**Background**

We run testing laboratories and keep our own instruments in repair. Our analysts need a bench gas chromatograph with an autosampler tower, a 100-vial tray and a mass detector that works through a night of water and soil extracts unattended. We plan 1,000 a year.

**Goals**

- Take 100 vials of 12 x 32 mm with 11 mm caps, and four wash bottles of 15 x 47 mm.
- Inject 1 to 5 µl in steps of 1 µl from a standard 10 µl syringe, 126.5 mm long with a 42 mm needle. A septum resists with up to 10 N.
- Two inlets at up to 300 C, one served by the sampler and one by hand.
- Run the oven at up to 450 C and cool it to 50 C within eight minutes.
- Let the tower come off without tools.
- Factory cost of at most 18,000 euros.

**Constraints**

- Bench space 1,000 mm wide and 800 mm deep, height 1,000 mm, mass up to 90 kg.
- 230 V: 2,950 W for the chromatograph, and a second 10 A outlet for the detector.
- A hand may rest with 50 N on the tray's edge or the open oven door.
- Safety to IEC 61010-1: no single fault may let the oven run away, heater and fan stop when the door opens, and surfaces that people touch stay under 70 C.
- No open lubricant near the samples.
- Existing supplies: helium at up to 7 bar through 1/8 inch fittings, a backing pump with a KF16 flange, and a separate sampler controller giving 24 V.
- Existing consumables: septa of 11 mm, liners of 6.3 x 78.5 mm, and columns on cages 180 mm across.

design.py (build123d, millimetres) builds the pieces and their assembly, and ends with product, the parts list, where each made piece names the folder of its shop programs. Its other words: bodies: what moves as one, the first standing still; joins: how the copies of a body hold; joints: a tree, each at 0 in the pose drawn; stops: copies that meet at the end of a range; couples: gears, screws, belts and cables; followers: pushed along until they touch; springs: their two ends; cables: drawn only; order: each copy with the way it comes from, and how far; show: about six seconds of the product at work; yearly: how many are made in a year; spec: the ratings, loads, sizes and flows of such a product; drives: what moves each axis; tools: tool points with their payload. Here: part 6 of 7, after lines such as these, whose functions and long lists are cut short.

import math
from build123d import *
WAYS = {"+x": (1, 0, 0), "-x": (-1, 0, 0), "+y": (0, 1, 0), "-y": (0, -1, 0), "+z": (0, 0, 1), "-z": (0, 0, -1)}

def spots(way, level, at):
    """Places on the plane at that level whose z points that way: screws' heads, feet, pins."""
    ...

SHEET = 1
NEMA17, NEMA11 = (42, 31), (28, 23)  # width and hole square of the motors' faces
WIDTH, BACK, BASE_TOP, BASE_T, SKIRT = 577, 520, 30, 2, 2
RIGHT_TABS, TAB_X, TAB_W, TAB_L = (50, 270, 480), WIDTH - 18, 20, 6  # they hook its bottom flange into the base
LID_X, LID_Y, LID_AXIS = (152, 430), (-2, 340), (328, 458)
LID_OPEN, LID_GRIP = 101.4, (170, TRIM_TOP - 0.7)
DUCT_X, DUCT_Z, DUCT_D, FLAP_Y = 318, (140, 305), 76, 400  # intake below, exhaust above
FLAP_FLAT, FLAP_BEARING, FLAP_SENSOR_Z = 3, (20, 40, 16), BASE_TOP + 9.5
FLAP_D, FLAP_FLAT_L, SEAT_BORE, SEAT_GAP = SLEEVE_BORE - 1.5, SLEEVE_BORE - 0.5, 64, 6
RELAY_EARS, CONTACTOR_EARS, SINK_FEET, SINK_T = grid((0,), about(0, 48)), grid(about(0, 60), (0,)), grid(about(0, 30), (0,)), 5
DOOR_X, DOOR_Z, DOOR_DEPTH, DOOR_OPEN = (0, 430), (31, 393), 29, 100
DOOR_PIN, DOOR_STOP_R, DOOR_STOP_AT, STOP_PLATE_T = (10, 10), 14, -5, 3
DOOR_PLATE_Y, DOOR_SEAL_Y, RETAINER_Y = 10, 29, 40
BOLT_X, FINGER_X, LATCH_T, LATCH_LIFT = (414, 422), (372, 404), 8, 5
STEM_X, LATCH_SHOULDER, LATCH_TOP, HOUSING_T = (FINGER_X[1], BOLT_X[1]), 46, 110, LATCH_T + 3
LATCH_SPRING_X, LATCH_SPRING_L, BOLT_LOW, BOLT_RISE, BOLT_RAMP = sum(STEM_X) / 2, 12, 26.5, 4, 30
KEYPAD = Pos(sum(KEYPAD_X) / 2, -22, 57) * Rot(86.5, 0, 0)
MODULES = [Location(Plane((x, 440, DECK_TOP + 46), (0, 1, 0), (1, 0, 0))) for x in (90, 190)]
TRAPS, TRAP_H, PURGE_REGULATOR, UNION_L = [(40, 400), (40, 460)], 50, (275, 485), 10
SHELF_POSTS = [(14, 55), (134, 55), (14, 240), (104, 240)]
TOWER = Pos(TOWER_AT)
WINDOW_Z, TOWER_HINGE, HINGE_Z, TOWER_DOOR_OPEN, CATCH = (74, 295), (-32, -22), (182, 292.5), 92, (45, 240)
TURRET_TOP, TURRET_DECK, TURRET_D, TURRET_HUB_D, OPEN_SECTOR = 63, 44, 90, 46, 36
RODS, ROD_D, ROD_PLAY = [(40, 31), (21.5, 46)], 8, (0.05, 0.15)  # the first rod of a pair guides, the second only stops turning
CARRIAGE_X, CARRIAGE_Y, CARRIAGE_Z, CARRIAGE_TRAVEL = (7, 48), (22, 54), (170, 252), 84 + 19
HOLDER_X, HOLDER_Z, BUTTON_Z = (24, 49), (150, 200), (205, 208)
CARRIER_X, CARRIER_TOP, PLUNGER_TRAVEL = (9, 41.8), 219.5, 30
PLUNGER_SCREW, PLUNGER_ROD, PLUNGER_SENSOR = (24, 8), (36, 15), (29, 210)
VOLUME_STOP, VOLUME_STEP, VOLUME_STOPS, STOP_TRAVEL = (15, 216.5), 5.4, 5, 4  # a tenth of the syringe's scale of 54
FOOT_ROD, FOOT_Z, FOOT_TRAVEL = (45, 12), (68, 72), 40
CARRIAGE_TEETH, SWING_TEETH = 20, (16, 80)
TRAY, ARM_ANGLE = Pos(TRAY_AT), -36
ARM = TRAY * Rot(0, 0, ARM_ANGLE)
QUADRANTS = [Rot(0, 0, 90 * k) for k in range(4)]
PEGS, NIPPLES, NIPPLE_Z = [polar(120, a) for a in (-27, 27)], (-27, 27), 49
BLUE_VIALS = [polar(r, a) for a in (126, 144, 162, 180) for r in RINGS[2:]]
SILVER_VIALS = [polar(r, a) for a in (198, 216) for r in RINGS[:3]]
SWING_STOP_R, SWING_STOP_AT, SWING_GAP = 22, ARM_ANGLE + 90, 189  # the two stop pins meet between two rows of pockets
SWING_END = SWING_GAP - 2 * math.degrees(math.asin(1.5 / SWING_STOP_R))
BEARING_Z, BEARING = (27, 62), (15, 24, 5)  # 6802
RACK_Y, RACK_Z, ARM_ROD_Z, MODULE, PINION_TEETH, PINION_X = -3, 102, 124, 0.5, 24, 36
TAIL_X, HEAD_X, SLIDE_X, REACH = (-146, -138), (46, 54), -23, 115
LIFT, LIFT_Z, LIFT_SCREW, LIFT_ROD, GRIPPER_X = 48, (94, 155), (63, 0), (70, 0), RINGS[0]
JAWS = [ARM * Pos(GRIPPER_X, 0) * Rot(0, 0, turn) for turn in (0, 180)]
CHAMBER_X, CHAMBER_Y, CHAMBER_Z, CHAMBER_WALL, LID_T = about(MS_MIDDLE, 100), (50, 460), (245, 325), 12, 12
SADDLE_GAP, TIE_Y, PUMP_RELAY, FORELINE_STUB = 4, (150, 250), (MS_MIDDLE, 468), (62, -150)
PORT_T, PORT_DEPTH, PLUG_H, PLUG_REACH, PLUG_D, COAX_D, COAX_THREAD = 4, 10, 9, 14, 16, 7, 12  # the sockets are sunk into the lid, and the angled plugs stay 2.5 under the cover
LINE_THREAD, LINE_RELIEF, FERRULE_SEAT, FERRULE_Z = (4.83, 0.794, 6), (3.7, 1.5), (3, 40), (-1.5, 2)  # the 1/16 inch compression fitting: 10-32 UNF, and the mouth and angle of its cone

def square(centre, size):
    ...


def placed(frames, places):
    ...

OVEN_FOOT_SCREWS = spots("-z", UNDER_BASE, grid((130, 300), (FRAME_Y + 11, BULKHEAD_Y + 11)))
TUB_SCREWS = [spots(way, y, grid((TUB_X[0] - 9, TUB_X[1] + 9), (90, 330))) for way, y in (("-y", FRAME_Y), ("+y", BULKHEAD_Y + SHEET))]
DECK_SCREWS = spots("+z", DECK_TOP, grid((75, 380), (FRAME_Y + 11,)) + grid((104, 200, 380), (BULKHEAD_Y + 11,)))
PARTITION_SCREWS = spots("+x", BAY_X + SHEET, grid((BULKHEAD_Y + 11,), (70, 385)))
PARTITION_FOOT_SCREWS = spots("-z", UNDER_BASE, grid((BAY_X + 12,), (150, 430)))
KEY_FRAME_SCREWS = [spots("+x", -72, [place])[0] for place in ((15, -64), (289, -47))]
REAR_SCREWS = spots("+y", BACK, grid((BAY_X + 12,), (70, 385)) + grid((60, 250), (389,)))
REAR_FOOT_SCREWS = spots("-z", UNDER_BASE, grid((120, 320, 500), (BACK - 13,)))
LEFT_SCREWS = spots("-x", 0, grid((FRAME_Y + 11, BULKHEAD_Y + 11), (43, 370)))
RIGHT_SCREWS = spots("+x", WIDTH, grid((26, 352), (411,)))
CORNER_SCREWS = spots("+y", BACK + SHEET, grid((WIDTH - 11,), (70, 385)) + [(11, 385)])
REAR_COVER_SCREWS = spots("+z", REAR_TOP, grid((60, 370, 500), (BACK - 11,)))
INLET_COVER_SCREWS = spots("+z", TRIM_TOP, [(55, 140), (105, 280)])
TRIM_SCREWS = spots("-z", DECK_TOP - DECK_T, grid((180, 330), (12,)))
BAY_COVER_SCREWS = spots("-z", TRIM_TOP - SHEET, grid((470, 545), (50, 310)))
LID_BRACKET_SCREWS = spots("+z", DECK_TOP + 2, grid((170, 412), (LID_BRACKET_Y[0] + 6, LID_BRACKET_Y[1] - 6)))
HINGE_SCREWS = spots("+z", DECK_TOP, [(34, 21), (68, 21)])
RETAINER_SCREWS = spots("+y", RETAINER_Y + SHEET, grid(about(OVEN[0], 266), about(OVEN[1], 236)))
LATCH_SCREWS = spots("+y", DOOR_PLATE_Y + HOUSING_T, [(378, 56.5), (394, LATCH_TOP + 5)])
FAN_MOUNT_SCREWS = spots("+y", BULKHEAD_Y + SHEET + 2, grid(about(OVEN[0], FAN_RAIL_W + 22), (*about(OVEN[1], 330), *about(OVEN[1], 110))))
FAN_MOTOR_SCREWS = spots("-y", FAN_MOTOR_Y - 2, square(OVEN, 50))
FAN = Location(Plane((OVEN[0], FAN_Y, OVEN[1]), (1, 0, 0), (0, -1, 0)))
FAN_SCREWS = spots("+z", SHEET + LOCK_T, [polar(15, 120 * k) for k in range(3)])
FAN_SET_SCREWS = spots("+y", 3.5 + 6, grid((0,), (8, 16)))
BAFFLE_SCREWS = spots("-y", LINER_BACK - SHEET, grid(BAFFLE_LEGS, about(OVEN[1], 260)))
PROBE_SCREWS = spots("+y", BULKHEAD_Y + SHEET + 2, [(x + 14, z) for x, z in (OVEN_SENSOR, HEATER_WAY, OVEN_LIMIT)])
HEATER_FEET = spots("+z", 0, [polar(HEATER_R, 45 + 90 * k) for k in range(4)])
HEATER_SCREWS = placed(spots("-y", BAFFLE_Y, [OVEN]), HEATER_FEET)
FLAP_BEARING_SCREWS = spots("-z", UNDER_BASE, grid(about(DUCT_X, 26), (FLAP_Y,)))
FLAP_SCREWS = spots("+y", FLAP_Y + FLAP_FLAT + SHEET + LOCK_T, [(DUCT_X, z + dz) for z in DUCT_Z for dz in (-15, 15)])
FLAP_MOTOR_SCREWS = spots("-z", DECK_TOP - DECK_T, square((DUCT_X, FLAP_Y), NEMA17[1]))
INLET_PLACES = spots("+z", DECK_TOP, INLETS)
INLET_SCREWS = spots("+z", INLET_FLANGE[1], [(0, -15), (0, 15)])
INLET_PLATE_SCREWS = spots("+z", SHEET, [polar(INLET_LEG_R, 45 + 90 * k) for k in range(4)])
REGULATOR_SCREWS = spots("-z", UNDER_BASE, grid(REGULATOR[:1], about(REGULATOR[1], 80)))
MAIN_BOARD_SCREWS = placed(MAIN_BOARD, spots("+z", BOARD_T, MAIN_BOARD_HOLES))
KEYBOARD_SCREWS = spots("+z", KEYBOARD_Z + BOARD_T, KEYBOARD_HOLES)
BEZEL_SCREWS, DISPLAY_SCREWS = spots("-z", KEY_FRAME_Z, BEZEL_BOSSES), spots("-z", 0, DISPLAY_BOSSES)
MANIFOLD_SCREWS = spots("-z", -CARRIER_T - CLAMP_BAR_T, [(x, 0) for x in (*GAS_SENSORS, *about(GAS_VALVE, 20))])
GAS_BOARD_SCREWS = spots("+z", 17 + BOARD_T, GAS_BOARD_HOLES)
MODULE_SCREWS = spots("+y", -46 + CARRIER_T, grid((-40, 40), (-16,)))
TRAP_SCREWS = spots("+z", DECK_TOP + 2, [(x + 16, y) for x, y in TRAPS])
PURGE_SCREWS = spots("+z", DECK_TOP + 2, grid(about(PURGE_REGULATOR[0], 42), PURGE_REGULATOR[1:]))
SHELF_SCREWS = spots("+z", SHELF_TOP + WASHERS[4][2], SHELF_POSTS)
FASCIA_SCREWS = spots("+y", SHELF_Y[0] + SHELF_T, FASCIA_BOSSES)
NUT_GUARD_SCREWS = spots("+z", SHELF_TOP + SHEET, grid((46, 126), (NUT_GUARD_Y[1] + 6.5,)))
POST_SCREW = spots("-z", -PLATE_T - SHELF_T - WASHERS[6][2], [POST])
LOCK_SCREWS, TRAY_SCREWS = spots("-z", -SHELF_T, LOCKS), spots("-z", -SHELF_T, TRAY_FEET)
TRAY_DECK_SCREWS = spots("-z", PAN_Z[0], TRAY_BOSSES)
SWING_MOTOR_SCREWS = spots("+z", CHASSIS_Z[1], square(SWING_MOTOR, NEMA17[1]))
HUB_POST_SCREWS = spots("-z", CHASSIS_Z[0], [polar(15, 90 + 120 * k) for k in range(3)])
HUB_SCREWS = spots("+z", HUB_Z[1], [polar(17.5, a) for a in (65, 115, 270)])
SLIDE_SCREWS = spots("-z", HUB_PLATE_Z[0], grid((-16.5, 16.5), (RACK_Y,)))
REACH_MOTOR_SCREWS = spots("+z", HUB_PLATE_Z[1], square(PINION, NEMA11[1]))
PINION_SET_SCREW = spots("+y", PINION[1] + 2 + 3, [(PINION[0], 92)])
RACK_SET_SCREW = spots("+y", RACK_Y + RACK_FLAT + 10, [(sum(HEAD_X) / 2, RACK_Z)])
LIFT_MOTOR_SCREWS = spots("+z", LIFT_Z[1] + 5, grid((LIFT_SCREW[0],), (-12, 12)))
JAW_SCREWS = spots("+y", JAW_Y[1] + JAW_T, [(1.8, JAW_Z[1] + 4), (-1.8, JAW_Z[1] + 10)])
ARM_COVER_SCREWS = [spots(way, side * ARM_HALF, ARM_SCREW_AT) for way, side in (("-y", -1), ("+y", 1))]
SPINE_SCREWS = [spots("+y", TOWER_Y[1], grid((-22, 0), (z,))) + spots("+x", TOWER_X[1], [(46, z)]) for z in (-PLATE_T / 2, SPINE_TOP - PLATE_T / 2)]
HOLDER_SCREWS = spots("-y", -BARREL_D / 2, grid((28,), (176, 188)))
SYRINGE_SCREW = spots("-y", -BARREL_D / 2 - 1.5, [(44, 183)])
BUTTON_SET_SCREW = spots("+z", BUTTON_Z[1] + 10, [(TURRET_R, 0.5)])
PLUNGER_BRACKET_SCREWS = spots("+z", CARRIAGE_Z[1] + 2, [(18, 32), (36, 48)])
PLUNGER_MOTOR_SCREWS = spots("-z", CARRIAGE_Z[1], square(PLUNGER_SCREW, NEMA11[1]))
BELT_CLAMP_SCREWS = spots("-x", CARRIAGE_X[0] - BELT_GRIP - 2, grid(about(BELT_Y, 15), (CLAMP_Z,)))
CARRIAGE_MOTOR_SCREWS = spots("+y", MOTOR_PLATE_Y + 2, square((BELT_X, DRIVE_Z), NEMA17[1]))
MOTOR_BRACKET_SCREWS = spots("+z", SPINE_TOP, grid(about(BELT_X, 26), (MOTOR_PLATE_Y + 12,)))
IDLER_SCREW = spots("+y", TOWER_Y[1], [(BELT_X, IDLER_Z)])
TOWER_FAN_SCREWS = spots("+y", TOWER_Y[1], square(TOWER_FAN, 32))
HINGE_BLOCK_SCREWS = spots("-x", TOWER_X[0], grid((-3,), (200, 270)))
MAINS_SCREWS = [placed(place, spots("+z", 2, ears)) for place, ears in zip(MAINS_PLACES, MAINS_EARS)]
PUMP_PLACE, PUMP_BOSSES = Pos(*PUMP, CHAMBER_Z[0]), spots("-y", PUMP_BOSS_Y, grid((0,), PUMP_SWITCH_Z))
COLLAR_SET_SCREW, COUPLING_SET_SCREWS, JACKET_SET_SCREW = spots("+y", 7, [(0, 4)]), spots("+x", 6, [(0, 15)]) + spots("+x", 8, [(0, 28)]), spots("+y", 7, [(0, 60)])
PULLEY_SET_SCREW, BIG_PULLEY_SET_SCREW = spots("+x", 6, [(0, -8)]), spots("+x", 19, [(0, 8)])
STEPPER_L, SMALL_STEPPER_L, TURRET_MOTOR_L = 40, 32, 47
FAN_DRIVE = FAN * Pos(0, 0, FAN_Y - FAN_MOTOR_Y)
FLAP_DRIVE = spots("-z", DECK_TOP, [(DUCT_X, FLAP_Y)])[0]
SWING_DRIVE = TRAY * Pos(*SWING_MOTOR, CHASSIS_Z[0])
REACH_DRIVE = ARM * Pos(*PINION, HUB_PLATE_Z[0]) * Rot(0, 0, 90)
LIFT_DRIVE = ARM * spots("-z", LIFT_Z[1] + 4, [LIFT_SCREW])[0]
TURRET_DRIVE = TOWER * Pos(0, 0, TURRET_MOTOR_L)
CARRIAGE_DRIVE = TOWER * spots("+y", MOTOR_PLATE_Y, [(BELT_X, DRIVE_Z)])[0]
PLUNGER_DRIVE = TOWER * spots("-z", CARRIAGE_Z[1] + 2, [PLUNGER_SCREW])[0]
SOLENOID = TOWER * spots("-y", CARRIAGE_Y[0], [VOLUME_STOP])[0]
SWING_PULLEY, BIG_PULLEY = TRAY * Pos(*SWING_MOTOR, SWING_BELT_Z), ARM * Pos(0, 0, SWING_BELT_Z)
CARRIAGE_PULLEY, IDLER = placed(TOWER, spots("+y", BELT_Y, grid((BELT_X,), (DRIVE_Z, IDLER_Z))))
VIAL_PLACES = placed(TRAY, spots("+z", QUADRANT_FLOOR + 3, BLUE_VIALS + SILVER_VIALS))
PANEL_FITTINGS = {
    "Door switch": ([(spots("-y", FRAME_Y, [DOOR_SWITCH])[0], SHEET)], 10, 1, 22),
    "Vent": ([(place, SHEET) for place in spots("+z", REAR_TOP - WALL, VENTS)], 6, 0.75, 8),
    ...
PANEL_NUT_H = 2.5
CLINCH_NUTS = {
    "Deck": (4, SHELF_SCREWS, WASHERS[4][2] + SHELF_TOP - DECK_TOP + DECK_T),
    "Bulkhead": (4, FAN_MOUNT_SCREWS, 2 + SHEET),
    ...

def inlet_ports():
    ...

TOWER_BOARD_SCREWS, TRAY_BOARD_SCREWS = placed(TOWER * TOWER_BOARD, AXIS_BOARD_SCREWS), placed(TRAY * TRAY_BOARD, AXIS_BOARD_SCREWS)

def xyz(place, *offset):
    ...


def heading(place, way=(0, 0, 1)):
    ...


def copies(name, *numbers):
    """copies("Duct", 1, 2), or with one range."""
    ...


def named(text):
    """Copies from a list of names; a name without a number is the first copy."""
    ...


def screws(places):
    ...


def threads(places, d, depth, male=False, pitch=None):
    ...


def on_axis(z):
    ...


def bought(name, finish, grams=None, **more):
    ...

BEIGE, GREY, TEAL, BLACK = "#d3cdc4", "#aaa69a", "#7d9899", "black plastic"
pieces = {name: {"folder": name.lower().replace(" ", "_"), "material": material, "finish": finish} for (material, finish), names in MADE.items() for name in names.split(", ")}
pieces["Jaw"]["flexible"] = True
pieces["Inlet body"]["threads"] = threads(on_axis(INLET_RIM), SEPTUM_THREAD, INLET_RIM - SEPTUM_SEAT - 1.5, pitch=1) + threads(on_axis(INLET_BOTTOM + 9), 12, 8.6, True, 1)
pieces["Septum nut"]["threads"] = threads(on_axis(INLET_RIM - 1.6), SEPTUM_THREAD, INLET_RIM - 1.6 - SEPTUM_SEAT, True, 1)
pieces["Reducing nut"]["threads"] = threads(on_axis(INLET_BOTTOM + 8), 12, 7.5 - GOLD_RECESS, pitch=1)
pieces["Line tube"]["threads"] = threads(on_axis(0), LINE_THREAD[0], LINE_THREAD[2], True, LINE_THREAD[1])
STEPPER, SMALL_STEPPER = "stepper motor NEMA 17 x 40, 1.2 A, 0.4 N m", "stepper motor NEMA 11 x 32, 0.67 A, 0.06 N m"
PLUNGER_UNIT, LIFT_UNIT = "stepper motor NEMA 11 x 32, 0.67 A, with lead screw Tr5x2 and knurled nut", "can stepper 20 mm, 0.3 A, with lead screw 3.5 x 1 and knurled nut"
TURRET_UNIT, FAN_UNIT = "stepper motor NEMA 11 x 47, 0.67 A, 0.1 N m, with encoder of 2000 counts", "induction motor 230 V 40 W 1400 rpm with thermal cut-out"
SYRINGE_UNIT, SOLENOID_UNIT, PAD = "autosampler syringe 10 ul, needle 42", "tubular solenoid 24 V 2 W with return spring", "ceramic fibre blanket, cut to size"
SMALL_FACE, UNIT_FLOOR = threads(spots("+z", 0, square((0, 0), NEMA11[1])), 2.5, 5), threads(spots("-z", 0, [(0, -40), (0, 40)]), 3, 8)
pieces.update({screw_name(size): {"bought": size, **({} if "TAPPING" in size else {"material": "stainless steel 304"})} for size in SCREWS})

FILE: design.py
pieces.update({name: {"bought": size} for name, size in {
    "Clinch nut M3": "CLINCH M3", "Clinch nut M4": "CLINCH M4", "Earth stud": "STUD M4x10", "Earth nut": "ISO4032 M4", "Tower fan nut": "ISO4032 M3", "Detector fan nut": "ISO4032 M4", "Window pin": "ISO2338 3x12",
    "Locating pin": "ISO2338 6x10", "Shelf washer": "ISO7089 M4", "Post washer": "ISO7089 M6", "Swing stop": "ISO2338 3x10", "Hub pin": "ISO2338 3x10",
    "Door washer": "NYLON M5", "Standoff": "STANDOFF M3x10", "Fitting nut": "ISO4035 M8x1", "Inner ring": "BEARING 6802", "Outer ring": "BEARING 6802",
    "Turret nut": "DIN466 M5", "Foot clip": "DIN6799 2.3", "Idler clip": "DIN6799 3.2", "Sensor magnet": "MAGNET 4x2", "Catch magnet": "MAGNET 6x3", "Lamp": "LED 5"}.items()})
pieces.update({name: bought(size, "black rubber", material="rubber FKM") for name, size in (("Liner seal", "ORING 6x1.5"), ("Pump seal", "ORING 68x3"), ("Line seal", "ORING 19.5x1.5"),
               ("Valve seal", "ORING 7x1.5"), ("Feedthrough seal", "ORING 22x2"), ("Coax seal", "ORING 13x1.5"), ("Lid seal", "FKM cord 3, spliced to a ring"))})
pieces.update({side + " pad": bought(PAD, "white", grams, material="ceramic fibre felt") for side, grams in (("Left", 260), ("Right", 260), ("Bottom", 340), ("Top", 330), ("Back", 480))})
pieces.update({
    "Foot": bought("rubber foot 30 x 28 with steel washer", "black rubber", 20, material="rubber"),
    "Detector foot": bought("rubber foot 30 x 25 with steel washer", "black rubber", 18, material="rubber"),
    "Door pin": bought("hardened dowel pin ISO 8734 5 x 12", "steel", 2, material="bearing steel 100Cr6"),
    "Stop pin": bought("hardened dowel pin ISO 8734 5 x 12", "steel", 2, material="bearing steel 100Cr6"),
    "Drive pin": bought("coiled spring pin ISO 8750 2 x 18", "steel", 0.3, material="spring steel"),
    "Door seal": bought("knitted ceramic fibre seal 10 x 4", "white", 25, material="ceramic fibre felt"),
    "Trim strip": bought("self-adhesive silicone sponge 3 thick, cut to a U", "black rubber", 1.5, material="silicone"),
    "Door pad": bought("ceramic fibre pad, sewn into silica cloth", "white", 420, material="ceramic fibre felt"),
    "Duct lagging": bought("ceramic fibre pipe sleeve for tube 76, 10 thick, in silica cloth", "white", 90, material="ceramic fibre felt"),
    "Heater bush": bought("steatite lead-through bush 12 x 9 x 50 with ear", "white", 9, material="ceramic"),
    "Pad spacer": bought("ceramic tube 7 x 3.4 x 30", "white", 2, material="ceramic"),
    "Inlet cup": bought("ceramic fibre ring 57 x 40", "white", 3, material="ceramic fibre felt"),
    "Earth washer": bought("toothed lock washer DIN 6797 M4", "steel", 0.1),
    "Lock washer": bought("toothed lock washer DIN 6797 M3", "stainless steel", 0.05, material="stainless steel 304"),
    "Cable bush": bought("nylon bush 13 with collar and ribs", "white plastic", 0.2),
    "Lead clip": bought("self-adhesive nylon clip 15 x 12", "white plastic", 0.4),
    "Grommet": bought("open grommet 20 x 2", "black rubber", 1, material="rubber"),
    "Cable sleeve": bought("nylon sleeve 12 x 55 with collar", "white plastic", 1),
    "Weld nut": bought("weld nut M3", "stainless steel", 0.4, material="stainless steel 304", threads=threads(on_axis(2.4), 3, 2.4)),
    "Power switch": bought("snap-in push switch 250 V 16 A, two poles", "#cfc79f plastic", 20),
    "Switch boot": bought("insulating boot 25 x 10", "black rubber", 5, material="rubber"),
    "Transformer": bought("transformer 230 V to 28 V, 500 VA, with thermal fuse", "blackened steel", 7500),
    "Regulator": bought("cased regulator, 28 V AC to 24 V DC 12 A, with rectifier and reservoir of 22000 uF 63 V", "aluminium", 700, threads=UNIT_FLOOR),
    "Relay": bought("solid-state relay 230 V 25 A", BLACK, 110),
    "Heat sink": bought("heat sink for a solid-state relay, 90 x 80 x 50, 2.8 K/W", "aluminium", 215, threads=threads(spots("+z", SINK_T, RELAY_EARS + SINK_FEET), 3, SINK_T)),
    "Contactor": bought("contactor relay 230 V 25 A, two poles, coil 24 V 1.9 W", BLACK, 90),
    "Oven cut-out": bought("thermal cut-out 470 C with rod 6 x 60, reset by hand, 24 V 3 A", "stainless steel", 45),
    "Mains inlet": bought("IEC mains inlet C20, 250 V 16 A", BLACK, 25),
    "Fuse holder": bought("panel fuse holder 6.3 x 32 with fuse T 16 A", BLACK, 20),
    "Detector inlet": bought("IEC mains inlet C14, 250 V 10 A, with fuse T 4 A", BLACK, 25),
    "Fan motor": bought(FAN_UNIT, "aluminium", 1900, threads=threads(spots("+z", 0, square((0, 0), 50)), 4, 10)),
    "Fan rotor": bought(FAN_UNIT, "steel", 900),
    "Oven heater": bought("open coil heater 230 V 2250 W, 16.4 m of NiCr wire 1.0 on ceramic posts", "blackened steel", 250, threads=threads(HEATER_FEET, 3, 8)),
    "Column": bought("capillary column 30 m x 0.25 on its cage", "copper", 90),
    "Oven sensor": bought("Pt100 probe with flange", "stainless steel", 15),
    "Door switch": bought("plunger door switch 24 V 3 A", BLACK, 10),
    "Flap coupling": bought("shaft coupling 5 to 8", "aluminium", 16, threads=threads(spots("+x", 9.5, [(0, 15)]), 3, 7) + threads(spots("+x", 9.5, [(0, 28)]), 3, 5.5)),
    "Stepper": bought(STEPPER, "blackened steel", 210, threads=threads(spots("+z", 0, square((0, 0), NEMA17[1])), 3, 5)),
    "Stepper rotor": bought(STEPPER, "steel", 70),
    "Inlet heater": bought("cartridge heater 24 V 70 W with thermal fuse", "stainless steel", 8),
    "Inlet sensor": bought("Pt100 probe 3.2 x 36", "stainless steel", 3),
    "Inlet liner": bought("inlet liner 6.3 x 78.5", "clear", 3, material="glass"),
    "Septum": bought("septum 11, pre-pierced", "red rubber", material="silicone"),  # the needle's track closes by itself, but is drawn open
    "Gold seal": bought("gold-plated inlet seal with cross groove", "brass", 1),
    "Column nut": bought("column nut with ferrule", "stainless steel", 3, threads=threads(on_axis(0), 5, 7, True)),
    "Display": bought("vacuum fluorescent display 4 x 20, 5 V 3 W", "#1c8a6a plastic", 110),
    "Gas sensor": bought("manifold pressure and flow sensor 5 V with face seals", BLACK, 20, threads=threads(spots("-z", 0, [(0, 0)]) + spots("+z", 14, [(0, -12)]), 3, 7)),
    "Gas valve": bought("proportional gas valve 24 V 2 W with face seals", "stainless steel", 70, threads=threads(spots("-z", 0, [(-10, 0), (10, 0)]), 3, 7)),
    "Vent trap": bought("split vent trap", "aluminium", 40, threads=threads(on_axis(TRAP_H), 5, 7)),
    "Split valve": bought("proportional back-pressure valve 24 V 2 W", "stainless steel", 80, threads=threads(on_axis(0), 5, 6, True)),
    "Gas fitting": bought("bulkhead union 1/8 inch", "brass", 14, threads=threads(on_axis(0), 8, 12, True, 1)),
    "Vent": bought("bulkhead vent with compression end 1/16 inch", "brass", 5),
    "Gas stub": bought("braze socket for tube 1/16 inch", "stainless steel", 0.4, material="stainless steel 316"),
    "Gas union": bought("compression union 1/16 inch with braze spigot", "stainless steel", 2, material="stainless steel 316"),
    "Purge regulator": bought("twin purge flow regulator, 3 ml/min each from 0.3 to 7 bar, with compression ports 1/16 inch and one outlet", "aluminium", 70),
    "Lock knob": bought("wing knob M4 with collar", BLACK, 6, threads=threads(on_axis(0), 4, 9, True)),
    "Socket": bought("round keyed socket, 12 poles 5 A", "chrome", 12),
    "Nipple": bought("hose nipple 4", "#6e6c66 plastic", 0.2),
    "Vial": bought("vial 12 x 32", "clear", 2.5, material="glass", prop=True),
    "Blue cap": bought("vial cap 11 with septum", "#1c86c8 plastic", 0.4, prop=True),
    "Crimp cap": bought("crimp cap 11 with septum", "aluminium", 0.3, prop=True),
    "Wash bottle": bought("wash bottle 15 x 47", "clear", 5, material="glass"),
    "Bottle cap": bought("bottle cap with diffusion insert", BLACK, 0.8),
    "Circlip": bought("circlip DIN 471 15", "blackened steel", 0.7, flexible=True),
    "Hub pulley": bought("GT2 pulley, 80 teeth, bore 30", "aluminium", 42, threads=threads(spots("+x", 20, [(0, 8)]), 3, 5)),
    "Swing pulley": bought("GT2 pulley, 16 teeth, bore 5", "aluminium", 4, threads=threads(spots("+x", 7, [(0, -8)]), 3, 4.5)),
    "Carriage pulley": bought("GT2 pulley, 20 teeth, bore 5", "aluminium", 5, threads=threads(spots("+x", 7, [(0, -8)]), 3, 4.5)),
    "Idler": bought("GT2 idler, 20 teeth, with dry bush 5", "aluminium", 3),
    "Swing belt": bought("GT2 belt 252 x 6", "black rubber", 3, material="rubber"),
    "Carriage belt": bought("GT2 belt 492 x 6", "black rubber", 5, material="rubber"),
    "Reach motor": bought(SMALL_STEPPER, "blackened steel", 80, threads=SMALL_FACE),
    "Reach rotor": bought(SMALL_STEPPER, "steel", 30),
    "Plunger motor": bought(PLUNGER_UNIT, "blackened steel", 80, threads=SMALL_FACE),
    "Plunger screw": bought(PLUNGER_UNIT, "steel", 35),
    "Plunger nut": bought(PLUNGER_UNIT, BLACK, 1),
    "Lift motor": bought(LIFT_UNIT, "steel", 20),
    "Lift screw": bought(LIFT_UNIT, "steel", 9),
    "Lift nut": bought(LIFT_UNIT, BLACK, 0.5),
    "Turret motor": bought(TURRET_UNIT, "blackened steel", 130, threads=threads(spots("-z", -TURRET_MOTOR_L, square((0, 0), NEMA11[1])), 2.5, 5)),
    "Turret rotor": bought(TURRET_UNIT, "steel", 50, threads=threads(on_axis(TURRET_TOP - TURRET_MOTOR_L + 11), 5, 11, True)),
    "Arm rod": bought("ground stainless rod 8 h6 x 200", "stainless steel", 79),
    "Tower rod": bought("ground stainless rod 8 h6 x 428", "stainless steel", 170),
    "Lid rod": bought("ground stainless rod 4 h6 x 280", "stainless steel", 27),
    "Lift rod": bought("ground stainless rod 3 h6 x 68", "stainless steel", 4),
    "Plunger rod": bought("ground stainless rod 4 h6 x 65", "stainless steel", 6),
    "Stop collar": bought("shaft collar 8", "steel", 7, threads=threads(COLLAR_SET_SCREW, 3, 3)),
    "Hall sensor": bought("Hall switch 4 x 6, 5 V", BLACK, 0.3),
    "Syringe barrel": bought(SYRINGE_UNIT, "clear", 7, material="glass"),
    "Syringe plunger": bought(SYRINGE_UNIT, "stainless steel", 1),
    "Solenoid": bought(SOLENOID_UNIT, "steel", 9),
    "Solenoid pin": bought(SOLENOID_UNIT, "steel", 2),
    "Tower fan": bought("fan 40 x 10, 24 V 2 W", BLACK, 16),
    "Fan guard": bought("fan guard 40 with round filter", "#77787a plastic", 3),
    "Tower button": bought("push button 24 V", "#8f8c84 plastic", 5),
    "Detector button": bought("push button 24 V, round", "#8f8c84 plastic", 2),
    "Detector supply": bought("cased power supply 230 V to 24 V, 300 W", "zinc steel", 1600, threads=UNIT_FLOOR),
    "Filter generator": bought("quadrupole and ion source supply 24 V 80 W, set by 0 to 2.5 V, with an enable input for filaments and high voltage", "aluminium", 2000, threads=UNIT_FLOOR),
    "Detector fan": bought("fan 92 x 25, 24 V 9 W, 36 l/s free and 105 Pa shut", BLACK, 130),
    "Foreline flange": bought("KF16 bulkhead stub", "stainless steel", 45),
    "Pump": bought("air-cooled diffusion pump 90 l/s with baffle, 230 V 160 W with thermal cut-out", "stainless steel", 2600,
                   threads=threads([Pos(0, FORELINE_STUB[0], FORELINE_STUB[1] + 10)], 5, 5) + threads(PUMP_BOSSES, 4, 7)),
    "Too hot switch": bought("thermostat switch with stud M4, 24 V 1 A, opens above 80 C", "stainless steel", 8, threads=threads(on_axis(0), 4, 6, True)),
    "Too cold switch": bought("ceramic thermostat switch with stud M4, 24 V 1 A, closes above 140 C", "stainless steel", 8, threads=threads(on_axis(0), 4, 6, True)),
    "Foreline gauge": bought("Pirani gauge 24 V 1 W, output 0 to 5 V, with a contact that closes under 0.4 mbar", "stainless steel", 70, threads=threads(on_axis(0), 5, 6, True)),
    "Vent valve": bought("vent valve M5 with knob", "stainless steel", 12, threads=threads(on_axis(0), 5, 8, True)),
    "Calibration valve": bought("calibration valve 24 V 2 W with vial", "stainless steel", 80, threads=threads(on_axis(0), 5, 6, True)),
    "Feedthrough": bought("vacuum feedthrough with sunk socket, 12 pins, 500 V", "stainless steel", 60),
    "Feedthrough plug": bought("keyed right-angle plug, 12 poles, 500 V", BLACK, 8),
    "Coax feedthrough": bought("coaxial vacuum feedthrough M12 with sunk socket, 5 kV", "stainless steel", 14, threads=threads(on_axis(0), COAX_THREAD, LID_T, True)),
    "Coax plug": bought("right-angle coaxial plug, 5 kV", "chrome", 7),
    "Electrometer": bought("screened plug-on electrometer amplifier 24 V 0.5 W, 1 pA to 1 uA for 0 to 2.5 V", "aluminium", 25),
    "Spring plunger": bought("spring plunger M4 x 9 with ball", "stainless steel", 0.6, threads=threads(on_axis(0), 4, 9, True)),
    "Line nut": bought("column nut for a 1/16 inch fitting, 10-32 UNF", "brass", 3, threads=threads(on_axis(7), LINE_THREAD[0], 7, pitch=LINE_THREAD[1])),
    "Line ferrule": bought("capillary ferrule 1/16 inch, bore 0.4", "#3a3026", 0.03, material="graphite-filled polyimide"),
    "Repeller nut": bought("ISO4032 M3", "stainless steel", material="stainless steel 304"),
    "Repeller washer": bought("ceramic washer 12 x 3 x 0.5", "white", 0.2, material="ceramic"),
    "Repeller bush": bought("ceramic shoulder bush 3 x 8", "white", 1, material="ceramic"),
    "Lens insulator": bought("ceramic stacking ring 22 with lug", "white", 2, material="ceramic"),
    "Saddle spacer": bought("steatite spacer 6 x 3.2 x 4", "white", 0.2, material="ceramic"),
    "Source heater": bought("cartridge heater for vacuum 24 V 30 W with Pt100 and thermal fuse", "stainless steel", 6),
    "Filter heater": bought("heater sleeve for vacuum 24 V 30 W with Pt100 and thermal fuse", "aluminium", 70),
    "Filament": bought("ion source filament on its ceramic plug, 5 V 12 W", "white", 2, material="ceramic"),
    "Mass filter": bought("gilded quartz quadrupole 200", "brass", 180, material="glass"),
    "Multiplier": bought("electron multiplier on its mount", "stainless steel", 120),
    "Source magnet": bought("ion source magnet in its yoke", "steel", 50),
    "Line heater": bought("insulated heater jacket 24 V 70 W with Pt100 and thermal fuse", "aluminium", 120, threads=threads(spots("+y", 12, [(0, 60)]), 3, 9)),
})
for name, (_, d, pitch, length) in PANEL_FITTINGS.items():
    pieces[name]["threads"] = threads(on_axis(0), d, length, True, pitch)
    pieces[name + " nut"] = bought(f"panel nut M{d} x {pitch}", "steel", d / 10, threads=threads(on_axis(PANEL_NUT_H), d, PANEL_NUT_H, pitch=pitch))

VIAL_COUNT, VIAL_QUADRANTS = len(VIAL_PLACES), [round(math.degrees(math.atan2(y, x)) / 90) % 4 + 1 for x, y in BLUE_VIALS + SILVER_VIALS]
vials, caps = copies("Vial", range(1, VIAL_COUNT + 1)), copies("Blue cap", range(1, len(BLUE_VIALS) + 1)) + copies("Crimp cap", range(1, len(SILVER_VIALS) + 1))
bottles, bottle_caps = copies("Wash bottle", range(1, 5)), copies("Bottle cap", range(1, 5))
STANDOFFS = {"Partition": range(1, 10), "Key frame": range(10, 18), "Detector chassis": range(18, 24)}
CLINCHED, last = {}, {3: 0, 4: 0}
for sheet, (d, places, _) in CLINCH_NUTS.items():
    CLINCHED[sheet], last[d] = copies(f"Clinch nut M{d}", range(last[d] + 1, last[d] + len(places) + 1)), last[d] + len(places)
pad_spacers, fan_washers, flap_washers = copies("Pad spacer", range(1, 5)), copies("Lock washer", range(1, 4)), copies("Lock washer", range(4, 8))
coax_feedthroughs, analyser_plugs = copies("Coax feedthrough", range(1, 5)), copies("Feedthrough plug", 1, 2) + copies("Coax plug", 1, 2, 3) + named("Electrometer")
bodies = {
    "frame": named("Base"),
    "door": named("Door skin, Door plate, Stop plate, Door pad, Door seal, Pad retainer, Latch housing") + pad_spacers + CLINCHED["Door plate"] + screws(RETAINER_SCREWS + LATCH_SCREWS),
    "latch": named("Latch"),
    "lid": named("Detector lid, Lid rod"),
    "fan": named("Fan rotor, Fan hub, Fan wheel") + fan_washers + screws(placed(FAN, FAN_SCREWS + FAN_SET_SCREWS)),
    "flaps": named("Flap shaft, Flap, Flap-2, Flap coupling, Stepper rotor, Sensor magnet-8") + flap_washers + screws(FLAP_SCREWS + placed(FLAP_DRIVE, COUPLING_SET_SCREWS)),
    "hub": named("Hub sleeve, Outer ring, Outer ring-2, Hub pulley, Sensor magnet, Hub plate, Cable bush, Cable bush-2, Hub cover, Slide block, Reach motor, Hall sensor-2, Swing stop-2") + copies("Hub pin", range(1, 5))
    + screws(placed(ARM, HUB_SCREWS + SLIDE_SCREWS + REACH_MOTOR_SCREWS) + placed(BIG_PULLEY, BIG_PULLEY_SET_SCREW)),
    "swing rotor": named("Stepper rotor-2, Swing pulley") + screws(placed(SWING_PULLEY, PULLEY_SET_SCREW)),
    "arm": named("Rack, Arm rod, Tail block, Head block, Lift motor, Lift rod, Right arm cover, Left arm cover, Hall sensor-3, Sensor magnet-2") + screws(placed(ARM, sum(ARM_COVER_SCREWS, LIFT_MOTOR_SCREWS + RACK_SET_SCREW))),
    "reach rotor": named("Reach rotor, Pinion") + screws(placed(ARM, PINION_SET_SCREW)),
    "gripper": named("Gripper carrier, Lift nut, Jaw, Jaw-2, Sensor magnet-3") + screws(placed(JAWS, JAW_SCREWS)),
    "lift rotor": named("Lift screw"),
    "turret": named("Turret rotor, Drive pin, Turret, Turret nut") + bottles + bottle_caps,
    "carriage": named("Carriage block, Syringe holder, Syringe latch, Syringe barrel, Plunger rod, Plunger bracket, Plunger motor, Solenoid, Belt clamp, Hall sensor-4, Hall sensor-5, Sensor magnet-5")
    + CLINCHED["Plunger bracket"] + screws(placed(TOWER, HOLDER_SCREWS + SYRINGE_SCREW + PLUNGER_BRACKET_SCREWS + PLUNGER_MOTOR_SCREWS + BELT_CLAMP_SCREWS)),
    "carriage rotor": named("Stepper rotor-3, Carriage pulley") + screws(placed(CARRIAGE_PULLEY, PULLEY_SET_SCREW)),
    "idler": named("Idler"),
    "plunger": named("Plunger carrier, Plunger nut, Syringe plunger, Sensor magnet-4") + screws(placed(TOWER, BUTTON_SET_SCREW)),
    "plunger rotor": named("Plunger screw"),
    "volume stop": named("Solenoid pin"),
    "needle foot": named("Needle foot, Foot rod, Foot clip"),
    "tower door": named("Tower window, Catch magnet, Sensor magnet-7"),
}


def joined(how, *lists):
    """Each list is a piece and then all that is joined to it."""
    return [[other, names[0], how] for names in (named(text) if isinstance(text, str) else text for text in lists) for other in names[1:]]


joins = joined("weld", "Base, Latch pocket, Hinge leaf", "Oven front, Liner, Liner floor, Liner roof", "Liner, Liner floor, Liner roof, Intake box, Duct, Duct-2, Weld nut, Weld nut-2, Weld nut-3, Weld nut-4",
               "Baffle, Column hanger", "Door skin, Door plate, Stop plate", "Line flange, Line tube", "Flap sleeve, Flap seat, Flap seat-2", "Flap sleeve-2, Flap seat-3, Flap seat-4")
joins += joined("braze", "Channel plate, Port plate", "Channel plate-2, Port plate-2")
joins += joined("braze", *[f"Port plate-{k}, Gas union-{2 * k - 1}, Gas union-{2 * k}" for k in (1, 2)], *[[f"Inlet body-{k}", *copies("Gas stub", range(3 * k - 2, 3 * k + 1))] for k in (1, 2)])
joins += joined("glue", "Deck, Trim strip", "Bezel, Display window", "Detector front, Status panel, Lamp-4, Lamp-5", "Side box, Lamp, Lamp-2, Lamp-3", "Tower window, Catch magnet, Sensor magnet-7", "Tray chassis, Hall sensor",
                "Head block, Hall sensor-3, Sensor magnet-2", "Spine, Hall sensor-6, Lead clip", "Strike, Hall sensor-7", "Tower base, Hall sensor-8", "Hub pulley, Sensor magnet", "Shelf, Sensor magnet-6", "Hub post, Cable sleeve",
                "Flap bearing, Hall sensor-9", "Flap shaft, Sensor magnet-8")
joins += joined("glue", *[f"Quadrant-{k}, Quadrant floor-{k}, Nipple-{2 * k - 1}, Nipple-{2 * k}" for k in range(1, 5)])
joins += joined("glue", "Door pad, Door seal")  # with ceramic cement, which bears 1000 C
joins += joined("snap", "Base, Power switch")
joins += joined("press", "Base, Earth stud, Door pin", "Hinge leaf, Door pin", "Power switch, Switch boot", "Detector chassis, Earth stud-2", "Bulkhead, Earth stud-3", "Hinge plate, Door pin-2, Stop pin", "Detector lid, Lid rod", "Hub sleeve, Outer ring, Outer ring-2",
                "Tray chassis, Swing stop", "Hub post, Swing stop", "Hub pulley, Swing stop-2", "Hub sleeve, Hub pin-3, Hub pin-4", "Slide block, Hub pin, Hub pin-2", "Turret rotor, Drive pin",
                "Hub plate, Cable bush, Cable bush-2, Hub pin, Hub pin-2", "Tail block, Rack, Arm rod", "Head block, Arm rod, Lift rod", "Gripper carrier, Lift nut, Sensor magnet-3",
                "Shelf, Locating pin", "Tower base, Tower rod, Tower rod-2", "Syringe holder, Plunger rod", "Plunger carrier, Plunger nut, Sensor magnet-4",  # the two nuts' knurls aren't drawn
                "Slide block, Hall sensor-2", "Carriage block, Hall sensor-4, Hall sensor-5, Sensor magnet-5, Solenoid", "Needle foot, Foot rod", "Hinge block, Window pin, Window pin-2",
                *[[sheet + "-1", *copies("Standoff", numbers)] for sheet, numbers in STANDOFFS.items()], *[[sheet + "-1", *nuts] for sheet, nuts in CLINCHED.items()])
joins += joined("press", *zip(copies("Feedthrough", 1, 2) + coax_feedthroughs, analyser_plugs))  # their contact springs hold them
joins += joined("press", "Hub post, Inner ring, Inner ring-2")  # a push fit, kept by the shoulder and the circlip
joins += joined("press", *zip(bottles, bottle_caps)) + joined("crimp", *zip(vials, caps))
joins += joined("rests", "Column hanger, Column", "Tray deck, Deck hatch", "Shelf, Tower base", ["Turret-1", *bottles], ["Tray deck-1", *copies("Quadrant floor", range(1, 5))],
                *[[f"Quadrant-{k}", name] for name, k in zip(vials, VIAL_QUADRANTS)])


def joint(name, kind, on, place, way=(0, 0, 1), span=None, moves=None, **more):
    return {"name": name, "type": kind, "on": on, "moves": moves or name, "at": xyz(place), "axis": heading(place, way), **({"range": list(span)} if span else {}), **more}


DOWN, SWING = (0, 0, -1), (round(2 * SWING_GAP - SWING_END - 360, 1), round(SWING_END, 1))
joints = [
    joint("swing", "hinge", "frame", ARM * Pos(0, 0, BEARING_Z[1]), span=SWING, moves="hub"),
    joint("swing rotor", "hinge", "frame", SWING_DRIVE),
    joint("reach", "slide", "hub", ARM * Pos(0, RACK_Y, RACK_Z), (1, 0, 0), (0, REACH), "arm"),
    joint("reach rotor", "hinge", "hub", REACH_DRIVE),
    joint("lift", "slide", "arm", ARM * Pos(*LIFT_ROD, LIFT_Z[1]), span=(-LIFT, 0), moves="gripper"),
    joint("lift rotor", "hinge", "arm", LIFT_DRIVE, DOWN),
    joint("turret", "hinge", "frame", TURRET_DRIVE),
    joint("carriage", "slide", "frame", TOWER * Pos(*RODS[0], CARRIAGE_Z[0]), span=(-CARRIAGE_TRAVEL, 0)),
    joint("carriage rotor", "hinge", "frame", CARRIAGE_DRIVE),
    joint("idler", "hinge", "frame", IDLER),
    joint("plunger", "slide", "carriage", TOWER * Pos(*PLUNGER_ROD, CARRIER_TOP), span=(0, PLUNGER_TRAVEL)),
    joint("plunger rotor", "hinge", "carriage", PLUNGER_DRIVE, DOWN),
    joint("volume stop", "slide", "carriage", SOLENOID, span=(0, STOP_TRAVEL)),
    joint("needle foot", "slide", "carriage", TOWER * Pos(*FOOT_ROD, HOLDER_Z[0]), span=(0, FOOT_TRAVEL)),
    joint("fan", "hinge", "frame", FAN_DRIVE),
    joint("flaps", "hinge", "frame", FLAP_DRIVE, DOWN, (0, 90)),
    joint("door", "hinge", "frame", Pos(*DOOR_PIN, DOOR_Z[0]), DOWN, (0, DOOR_OPEN), after={"latch": LATCH_LIFT}, holds_by="hand"),
    joint("latch", "slide", "door", Pos(LATCH_SPRING_X, DOOR_PLATE_Y + LATCH_T / 2, LATCH_TOP), span=(0, LATCH_LIFT)),
    joint("lid", "hinge", "frame", Pos(LID_X[0], *LID_AXIS), (-1, 0, 0), (0, LID_OPEN), holds_by="hand"),
    joint("tower door", "hinge", "frame", TOWER * Pos(*TOWER_HINGE, HINGE_Z[0]), DOWN, (0, TOWER_DOOR_OPEN), holds_by=named("Catch magnet, Strike")),
]
stops = [{"joint": name, "at": at, "between": named(pair)} for name, at, pair in (
    *[("swing", end, "Swing stop-2, Swing stop") for end in SWING],
    ("reach", 0, "Head block, Slide block"), ("reach", REACH, "Tail block, Slide block"), ("lift", 0, "Gripper carrier, Head block"), ("lift", -LIFT, "Gripper carrier, Head block"),
    ("carriage", 0, "Plunger bracket, Stop collar-2"), ("carriage", -CARRIAGE_TRAVEL, "Carriage block, Stop collar"), ("plunger", 0, "Plunger carrier, Syringe holder"),
    ("plunger", PLUNGER_TRAVEL, "Plunger carrier, " + screws(placed(TOWER, PLUNGER_MOTOR_SCREWS))[0]), ("volume stop", 0, "Solenoid pin, Solenoid"), ("volume stop", STOP_TRAVEL, "Solenoid pin, Solenoid"),
    ("needle foot", 0, "Foot clip, Syringe holder"), ("needle foot", FOOT_TRAVEL, "Needle foot, Syringe barrel"), ("door", 0, "Stop plate, Stop pin"), ("door", DOOR_OPEN, "Stop plate, Stop pin"),
    ("flaps", 0, "Flap, Flap seat"), ("latch", 0, "Latch, Door skin"), ("latch", LATCH_LIFT, "Latch, Latch housing"), ("lid", 0, "Detector lid, Front trim"), ("lid", LID_OPEN, "Detector lid, Pneumatics cover"),
    ("tower door", 0, "Catch magnet, Strike"), ("tower door", TOWER_DOOR_OPEN, "Tower window, Side box"))]
couples = [
    {"follows": "swing rotor", "drive": "swing", "between": named("Swing pulley, Hub pulley"), "belt": "Swing belt-1"},
    {"follows": "reach rotor", "drive": "reach", "ratio": 360 / (math.pi * MODULE * PINION_TEETH), "between": named("Pinion, Rack")},
    {"follows": "lift rotor", "drive": "lift", "ratio": -360, "between": named("Lift screw, Lift nut"), "unit": True},  # without current, the lead angle of 6 degrees and the motor's detent hold the gripper
    {"follows": "plunger rotor", "drive": "plunger", "ratio": -360 / 2, "between": named("Plunger screw, Plunger nut"), "unit": True},
    {"follows": "carriage rotor", "drive": "carriage", "ratio": -360 / (2 * CARRIAGE_TEETH), "between": named("Carriage pulley, Belt clamp"), "belt": "Carriage belt-1"},
    {"follows": "idler", "drive": "carriage rotor", "between": named("Idler, Carriage pulley"), "belt": "Carriage belt-1"},
]
drives = [{"joint": name, "by": named(by), "rated": rated, "peak": peak, "speed": speed} for name, by, rated, peak, speed in (
    ("swing", "Stepper-2, Stepper rotor-2", 0.8, 1.8, 90), ("reach", "Reach motor, Reach rotor", 6, 9, 100), ("lift", "Lift motor, Lift screw", 8, 12, 25),
    ("turret", "Turret motor, Turret rotor", 0.06, 0.1, 180), ("carriage", "Stepper-3, Stepper rotor-3", 35, 58, 400), ("plunger", "Plunger motor, Plunger screw", 20, 50, 60),
    ("volume stop", "Solenoid, Solenoid pin", 1, 2, 100), ("fan", "Fan motor, Fan rotor", 0.2, 0.35, 8400), ("flaps", "Stepper, Stepper rotor", 0.2, 0.4, 30))]
springs = [{"copy": "Latch spring-1", "from": ["latch", [LATCH_SPRING_X, DOOR_PLATE_Y + LATCH_T / 2, LATCH_TOP]], "to": ["door", [LATCH_SPRING_X, DOOR_PLATE_Y + LATCH_T / 2, LATCH_TOP + LATCH_SPRING_L]]},
           {"copy": "Foot spring-1", "from": ["needle foot", xyz(TOWER, *FOOT_ROD, FOOT_Z[1])], "to": ["carriage", xyz(TOWER, *FOOT_ROD, HOLDER_Z[0])]},
           {"copy": "Balance spring-1", "from": ["frame", xyz(TOWER, *RODS[1], 0)], "to": ["carriage", xyz(TOWER, *RODS[1], CARRIAGE_Z[0])]}]


# ---------------------------------------------------------------- order of assembly
def put(names, way="+z", travel=700, frame=Location(), **more):
    return [{"put": named(names) if isinstance(names, str) else names, "from": heading(frame, WAYS[way]), "travel": travel, **more}]


def one_by_one(names, way="+z", travel=700, frame=Location()):
    return [step for name in named(names) for step in put([name], way, travel, frame)]


def drive_in(places, frame=Location()):
    ways = {}
    for place in placed(frame, places):
        ways.setdefault(tuple(heading(place)), []).append(place)
    return [{"put": screws(group), "from": list(way), "travel": 40} for way, group in ways.items()]


def group(name, first, steps, way="+z", travel=700, frame=Location(), **more):
    """Built aside on its first piece, and then brought in."""
    return [{"group": name, "steps": [{"put": named(first)}, *steps]}, *put(["@" + name], way, travel, frame, **more)]


def clinch(sheet):
    return put(CLINCHED[sheet], "-z", 12, CLINCH_NUTS[sheet][1][0])

def inlet_steps(k, place):
    stubs = [step for j, port in enumerate(inlet_ports()) for step in put(f"Gas stub-{3 * k - 2 + j}", travel=20, frame=place * port)]
    steps = group(f"inlet weldment {k}", f"Inlet body-{k}", stubs) + group(f"inlet block {k}", f"Inlet block-{k}", put(f"Inlet heater-{k}, Inlet sensor-{k}"), "-z") + drive_in(INLET_SCREWS, place)
    steps += group(f"inlet foot {k}", f"Reducing nut-{k}", put(f"Gold seal-{k}") + put(f"Column nut-{k}", "-z"), "-z") + one_by_one(f"Inlet liner-{k}, Liner seal-{k}, Septum-{k}")
    return put(f"Inlet cup-{k}") + group(f"inlet {k}", f"Inlet plate-{k}", steps) + drive_in(INLET_PLATE_SCREWS, place)


def module_steps(k, frame):
    return group(f"module {k}", f"Module carrier-{k}", group(f"manifold {k}", f"Channel plate-{k}", put(f"Port plate-{k}", frame=frame) + put(copies("Gas union", 2 * k - 1, 2 * k), frame=frame), frame=frame)
                 + put(f"Clamp bar-{k}", "-z", frame=frame) + put(f"Gas sensor-{2 * k - 1}, Gas sensor-{2 * k}, Gas valve-{k}", frame=frame) + drive_in(MANIFOLD_SCREWS, frame) + put(f"Pneumatic board-{k}", frame=frame)
                 + drive_in(GAS_BOARD_SCREWS, frame)) + drive_in(MODULE_SCREWS, frame)


def quadrant_steps(k, turn):
    """Filled aside, slid in under the arm, and set down on its pegs."""
    steps = put(f"Quadrant floor-{k}", "-z") + [step for j, angle in enumerate(NIPPLES) for step in put(f"Nipple-{2 * k + j - 1}", "+x", 30, turn * Rot(0, 0, angle))]
    for names in (vials, caps) * (k in VIAL_QUADRANTS):
        steps += put([name for name, home in zip(names, VIAL_QUADRANTS) if home == k])
    return group(f"quadrant {k}", f"Quadrant-{k}", steps, path=[[0, 0, 5], xyz(turn, 300, 0, 0)])


oven = group("oven", "Oven front", group("liner", "Liner", put("Intake box", "-y"), "+y")
             + one_by_one("Weld nut, Weld nut-2, Weld nut-3, Weld nut-4, Liner floor, Liner roof, Duct, Duct-2, Left pad, Right pad, Bottom pad, Top pad, Back pad, Oven tub", "+y")
             + group("bulkhead", "Bulkhead", clinch("Bulkhead") + put("Earth stud-3", "-y") + one_by_one("Earth washer-3, Earth washer-6, Earth nut-3", "+y"), "+y") + drive_in(sum(TUB_SCREWS, []))
             + group("fan drive", "Fan bracket", put("Fan motor, Fan rotor", "+y") + drive_in(FAN_MOTOR_SCREWS), "+y") + drive_in(FAN_MOUNT_SCREWS)) + drive_in(OVEN_FOOT_SCREWS)
oven += group("fan wheel", "Fan hub", put("Fan wheel", "-y") + put(fan_washers, "-y") + drive_in(FAN_SCREWS, FAN), "-y") + drive_in(FAN_SET_SCREWS, FAN) + put("Oven sensor, Oven cut-out, Heater bush", "+y") + drive_in(PROBE_SCREWS)
oven += put("Door switch", "-y") + put("Door switch nut", "+y", 40)
oven += group("baffle", "Baffle", put("Column hanger", "-y") + put("Oven heater", "+y") + drive_in(HEATER_SCREWS), "-y") + drive_in(BAFFLE_SCREWS)
oven += put("Column", path=[[0, 0, 12], [0, -300, 0]]) + put("Duct lagging, Duct lagging-2", "+y") + group("flap bearing", "Flap bearing", put("Hall sensor-9", "+y"), "+y") + drive_in(FLAP_BEARING_SCREWS)
oven += [step for k in (1, 2) for step in group(f"flap sleeve {k}", f"Flap sleeve-{k}", put(f"Flap seat-{2 * k - 1}", "-y") + put(f"Flap seat-{2 * k}", "+y"), "+y")]
oven += group("flap shaft", "Flap shaft", put("Sensor magnet-8", "+y"))
oven += put("Flap, Flap-2", "+y", turn={"at": [DUCT_X - SEAT_GAP + 0.5, FLAP_Y + FLAP_FLAT + SHEET, 0], "axis": [0, 0, 1], "angle": 90})  # edgewise between the seats, and then swung shut
oven += put(flap_washers, "+y") + drive_in(FLAP_SCREWS)
door = put("Door washer") + group("door", "Door skin", group("door plate", "Door plate", clinch("Door plate"), "+y") + put("Stop plate", "+y") + put("Latch", "+z", 25) + put("Latch spring", "+y") + put("Latch housing", "+y") + drive_in(LATCH_SCREWS)
                                  + group("door pad", "Door pad", put(["Door seal-1", *pad_spacers], "+y"), "+y") + put("Pad retainer", "+y") + drive_in(RETAINER_SCREWS), path=[[0, 0, 4], [0, -200, 0]]) + put("Door pin", "-z", 40) + put("Door washer-2")
deck = group("deck", "Deck", clinch("Deck") + put("Stepper, Stepper rotor") + drive_in(FLAP_MOTOR_SCREWS) + put("Flap coupling", "-z")
             + put("Hinge plate", "-z") + drive_in(HINGE_SCREWS) + one_by_one("Trim strip, Front trim") + drive_in(TRIM_SCREWS)) + drive_in(DECK_SCREWS) + drive_in(COUPLING_SET_SCREWS, FLAP_DRIVE) + put("Door pin-2, Stop pin")
deck += [step for k, place in enumerate(INLET_PLACES) for step in inlet_steps(k + 1, place)]
bay = group("partition", "Partition", put(copies("Standoff", STANDOFFS["Partition"]), "-x") + put("Electronics cover") + drive_in(BAY_COVER_SCREWS) + put("Main board", "+x") + drive_in(MAIN_BOARD_SCREWS))
bay += drive_in(PARTITION_SCREWS + PARTITION_FOOT_SCREWS) + put("Regulator", "+x") + drive_in(REGULATOR_SCREWS)
bay += group("keypad", "Key frame", put(copies("Standoff", STANDOFFS["Key frame"]), "-z", frame=KEYPAD) + put("Keyboard", frame=KEYPAD) + drive_in(KEYBOARD_SCREWS, KEYPAD) + put("Key mat", frame=KEYPAD)
             + group("bezel", "Bezel", one_by_one("Display window, Display", "-z", frame=KEYPAD) + drive_in(DISPLAY_SCREWS, KEYPAD), frame=KEYPAD) + drive_in(BEZEL_SCREWS, KEYPAD), "-y")
bay += drive_in(KEY_FRAME_SCREWS, KEYPAD)
covers = [step for k, frame in enumerate(MODULES) for step in module_steps(k + 1, frame)] + put("Vent trap, Vent trap-2, Purge regulator, Lid bracket") + drive_in(TRAP_SCREWS + PURGE_SCREWS + LID_BRACKET_SCREWS)
covers += put("Valve seal, Valve seal-2") + put("Split valve, Split valve-2")
covers += group("rear panel", "Rear panel", put("Gas fitting, Gas fitting-2, Mains inlet, Fuse holder, Socket-3", "+y") + put("Fitting nut, Fitting nut-2, Fuse holder nut, Socket nut-3", "-y")
                + drive_in(MAINS_SCREWS[0]) + put("Vent, Vent-2, Vent-3") + put(copies("Vent nut", 1, 2, 3), "-z", 30), "+y") + drive_in(REAR_SCREWS + REAR_FOOT_SCREWS)
covers += put("Right panel", path=[[0.4, 0, TAB_L + 2], [300, 0, 0]], turn={"at": [WIDTH - 2, 0, BASE_TOP], "axis": [0, 1, 0], "angle": 3})  # hooked in, and then swung up
covers += put("Left panel", "-x") + drive_in(LEFT_SCREWS + RIGHT_SCREWS + CORNER_SCREWS) + put("Detector lid") + put("Lid rod", "-x")
covers += put("Pneumatics cover") + put("Rear cover, Inlet cover") + drive_in(REAR_COVER_SCREWS + INLET_COVER_SCREWS)
bracket = put(copies("Shelf spacer", range(1, len(SHELF_POSTS) + 1)))
bracket += group("bracket", "Shelf", put("Fascia", "-y") + drive_in(FASCIA_SCREWS) + put("Tower post, Locating pin, Lock post, Lock post-2, Sensor magnet-6") + put("Post washer", "-z")
                 + drive_in(placed(TOWER, POST_SCREW) + placed(TRAY, LOCK_SCREWS)))
bracket += put(copies("Shelf washer", range(1, len(SHELF_POSTS) + 1))) + drive_in(SHELF_SCREWS) + put("Septum nut, Septum nut-2") + put("Nut guard") + drive_in(NUT_GUARD_SCREWS)
sleeve = group("sleeve", "Hub sleeve", put("Inner ring, Outer ring", "-z") + put("Inner ring-2, Outer ring-2") + put("Hub pin-3, Hub pin-4") + group("hub pulley", "Hub pulley", put("Sensor magnet, Swing stop-2", "-z"), "-z")
               + drive_in(BIG_PULLEY_SET_SCREW, BIG_PULLEY))
swing = group("swing drive", "Tray chassis", clinch("Tray chassis") + one_by_one("Hub post, Swing stop") + drive_in(HUB_POST_SCREWS, TRAY) + put("Cable sleeve, Stepper-2, Stepper rotor-2", "-z") + drive_in(SWING_MOTOR_SCREWS, TRAY) + put("Hall sensor, Swing pulley")
              + drive_in(PULLEY_SET_SCREW, SWING_PULLEY) + sleeve + put("Circlip") + [{"put": ["Swing belt-1"], "in_place": "wound"}])  # a closed belt, slipped over the pulleys with the motor slid inward
gripper = group("gripper", "Gripper carrier", put("Lift nut") + put("Sensor magnet-3", "-x", frame=ARM) + put("Jaw", "+y", frame=ARM) + put("Jaw-2", "-y", frame=ARM)
                + drive_in(JAW_SCREWS, JAWS), "+x", frame=ARM)
head = group("head", "Head block", put("Sensor magnet-2, Hall sensor-3", "-x", frame=ARM) + gripper + put("Lift rod") + put("Lift motor, Lift screw") + drive_in(LIFT_MOTOR_SCREWS, ARM), "+x", frame=ARM)
arm = group("arm", "Slide block", put("Hall sensor-2, Rack, Arm rod", "+x", frame=ARM) + head + drive_in(RACK_SET_SCREW, ARM) + put("Tail block", "-x", frame=ARM))
hub = group("hub", "Hub plate", put("Cable bush, Cable bush-2, Hub pin, Hub pin-2") + put("Reach motor, Reach rotor", "-z") + drive_in(REACH_MOTOR_SCREWS, ARM) + put("Hub cover") + put("Pinion") + drive_in(PINION_SET_SCREW, ARM) + arm + drive_in(SLIDE_SCREWS, ARM))
quadrants = [step for k, turn in enumerate(QUADRANTS) for step in quadrant_steps(k + 1, turn)]
tray = group("tray", "Tray pan", put("Socket", "-z") + put("Socket nut, Axis board") + drive_in(TRAY_BOARD_SCREWS) + swing + put("Tray deck") + drive_in(TRAY_DECK_SCREWS, TRAY)
             + hub + drive_in(HUB_SCREWS, ARM) + put("Deck hatch", travel=30) + quadrants + put("Right arm cover", "-y", frame=ARM) + put("Left arm cover", "+y", frame=ARM) + drive_in(sum(ARM_COVER_SCREWS, []), ARM))
tray += drive_in(TRAY_SCREWS, TRAY) + put("Lock knob, Lock knob-2")
holder = group("syringe holder", "Syringe holder", put("Plunger rod"), "-y")
needle_foot = group("needle foot", "Needle foot", put("Foot rod") + put("Foot spring"), "-z") + put("Foot clip", "+x", 30)
carriage = group("carriage", "Carriage block", put("Hall sensor-4, Hall sensor-5", "-y") + put("Solenoid, Solenoid pin", "-y") + put("Sensor magnet-5", "+y") + holder + drive_in(HOLDER_SCREWS, TOWER)
                 + group("plunger carrier", "Plunger carrier", put("Plunger nut") + put("Sensor magnet-4", "+y"))
                 + put("Syringe barrel, Syringe plunger", "-y") + needle_foot + drive_in(BUTTON_SET_SCREW, TOWER) + put("Syringe latch", "-y") + drive_in(SYRINGE_SCREW, TOWER)
                 + group("plunger drive", "Plunger bracket", clinch("Plunger bracket") + put("Plunger motor, Plunger screw") + drive_in(PLUNGER_MOTOR_SCREWS, TOWER) + put("Belt clamp", "-x") + drive_in(BELT_CLAMP_SCREWS, TOWER))
                 + drive_in(PLUNGER_BRACKET_SCREWS, TOWER))
top = group("carriage drive", "Motor bracket", clinch("Motor bracket") + put("Stepper-3, Stepper rotor-3", "-y") + drive_in(CARRIAGE_MOTOR_SCREWS, TOWER) + put("Carriage pulley", "+y") + drive_in(PULLEY_SET_SCREW, CARRIAGE_PULLEY)
            + put("Tower top") + drive_in(MOTOR_BRACKET_SCREWS, TOWER))
spine = group("spine", "Spine", clinch("Spine") + put("Idler stud", "-y") + drive_in(IDLER_SCREW, TOWER) + put("Idler", "-y") + put("Idler clip", "-x", 25) + put("Hall sensor-6", "+y") + one_by_one("Lead clip, Tower fan, Fan guard", "-y")
              + drive_in(TOWER_FAN_SCREWS, TOWER) + put(copies("Tower fan nut", range(1, 5)), "-y") + put("Hinge block", "-y") + drive_in(HINGE_BLOCK_SCREWS, TOWER), "+y") + drive_in(sum(SPINE_SCREWS, []), TOWER)
box = group("side box", "Side box", put("Tower button, Tower button-2", "-y") + put(copies("Lamp", 1, 2, 3) + copies("Tower button nut", 1, 2), "+y", 30) + put("Socket-2", "+y")
            + put("Socket nut-2", "-y", 30) + put("Axis board-2", "-x") + drive_in(TOWER_BOARD_SCREWS), "-x")
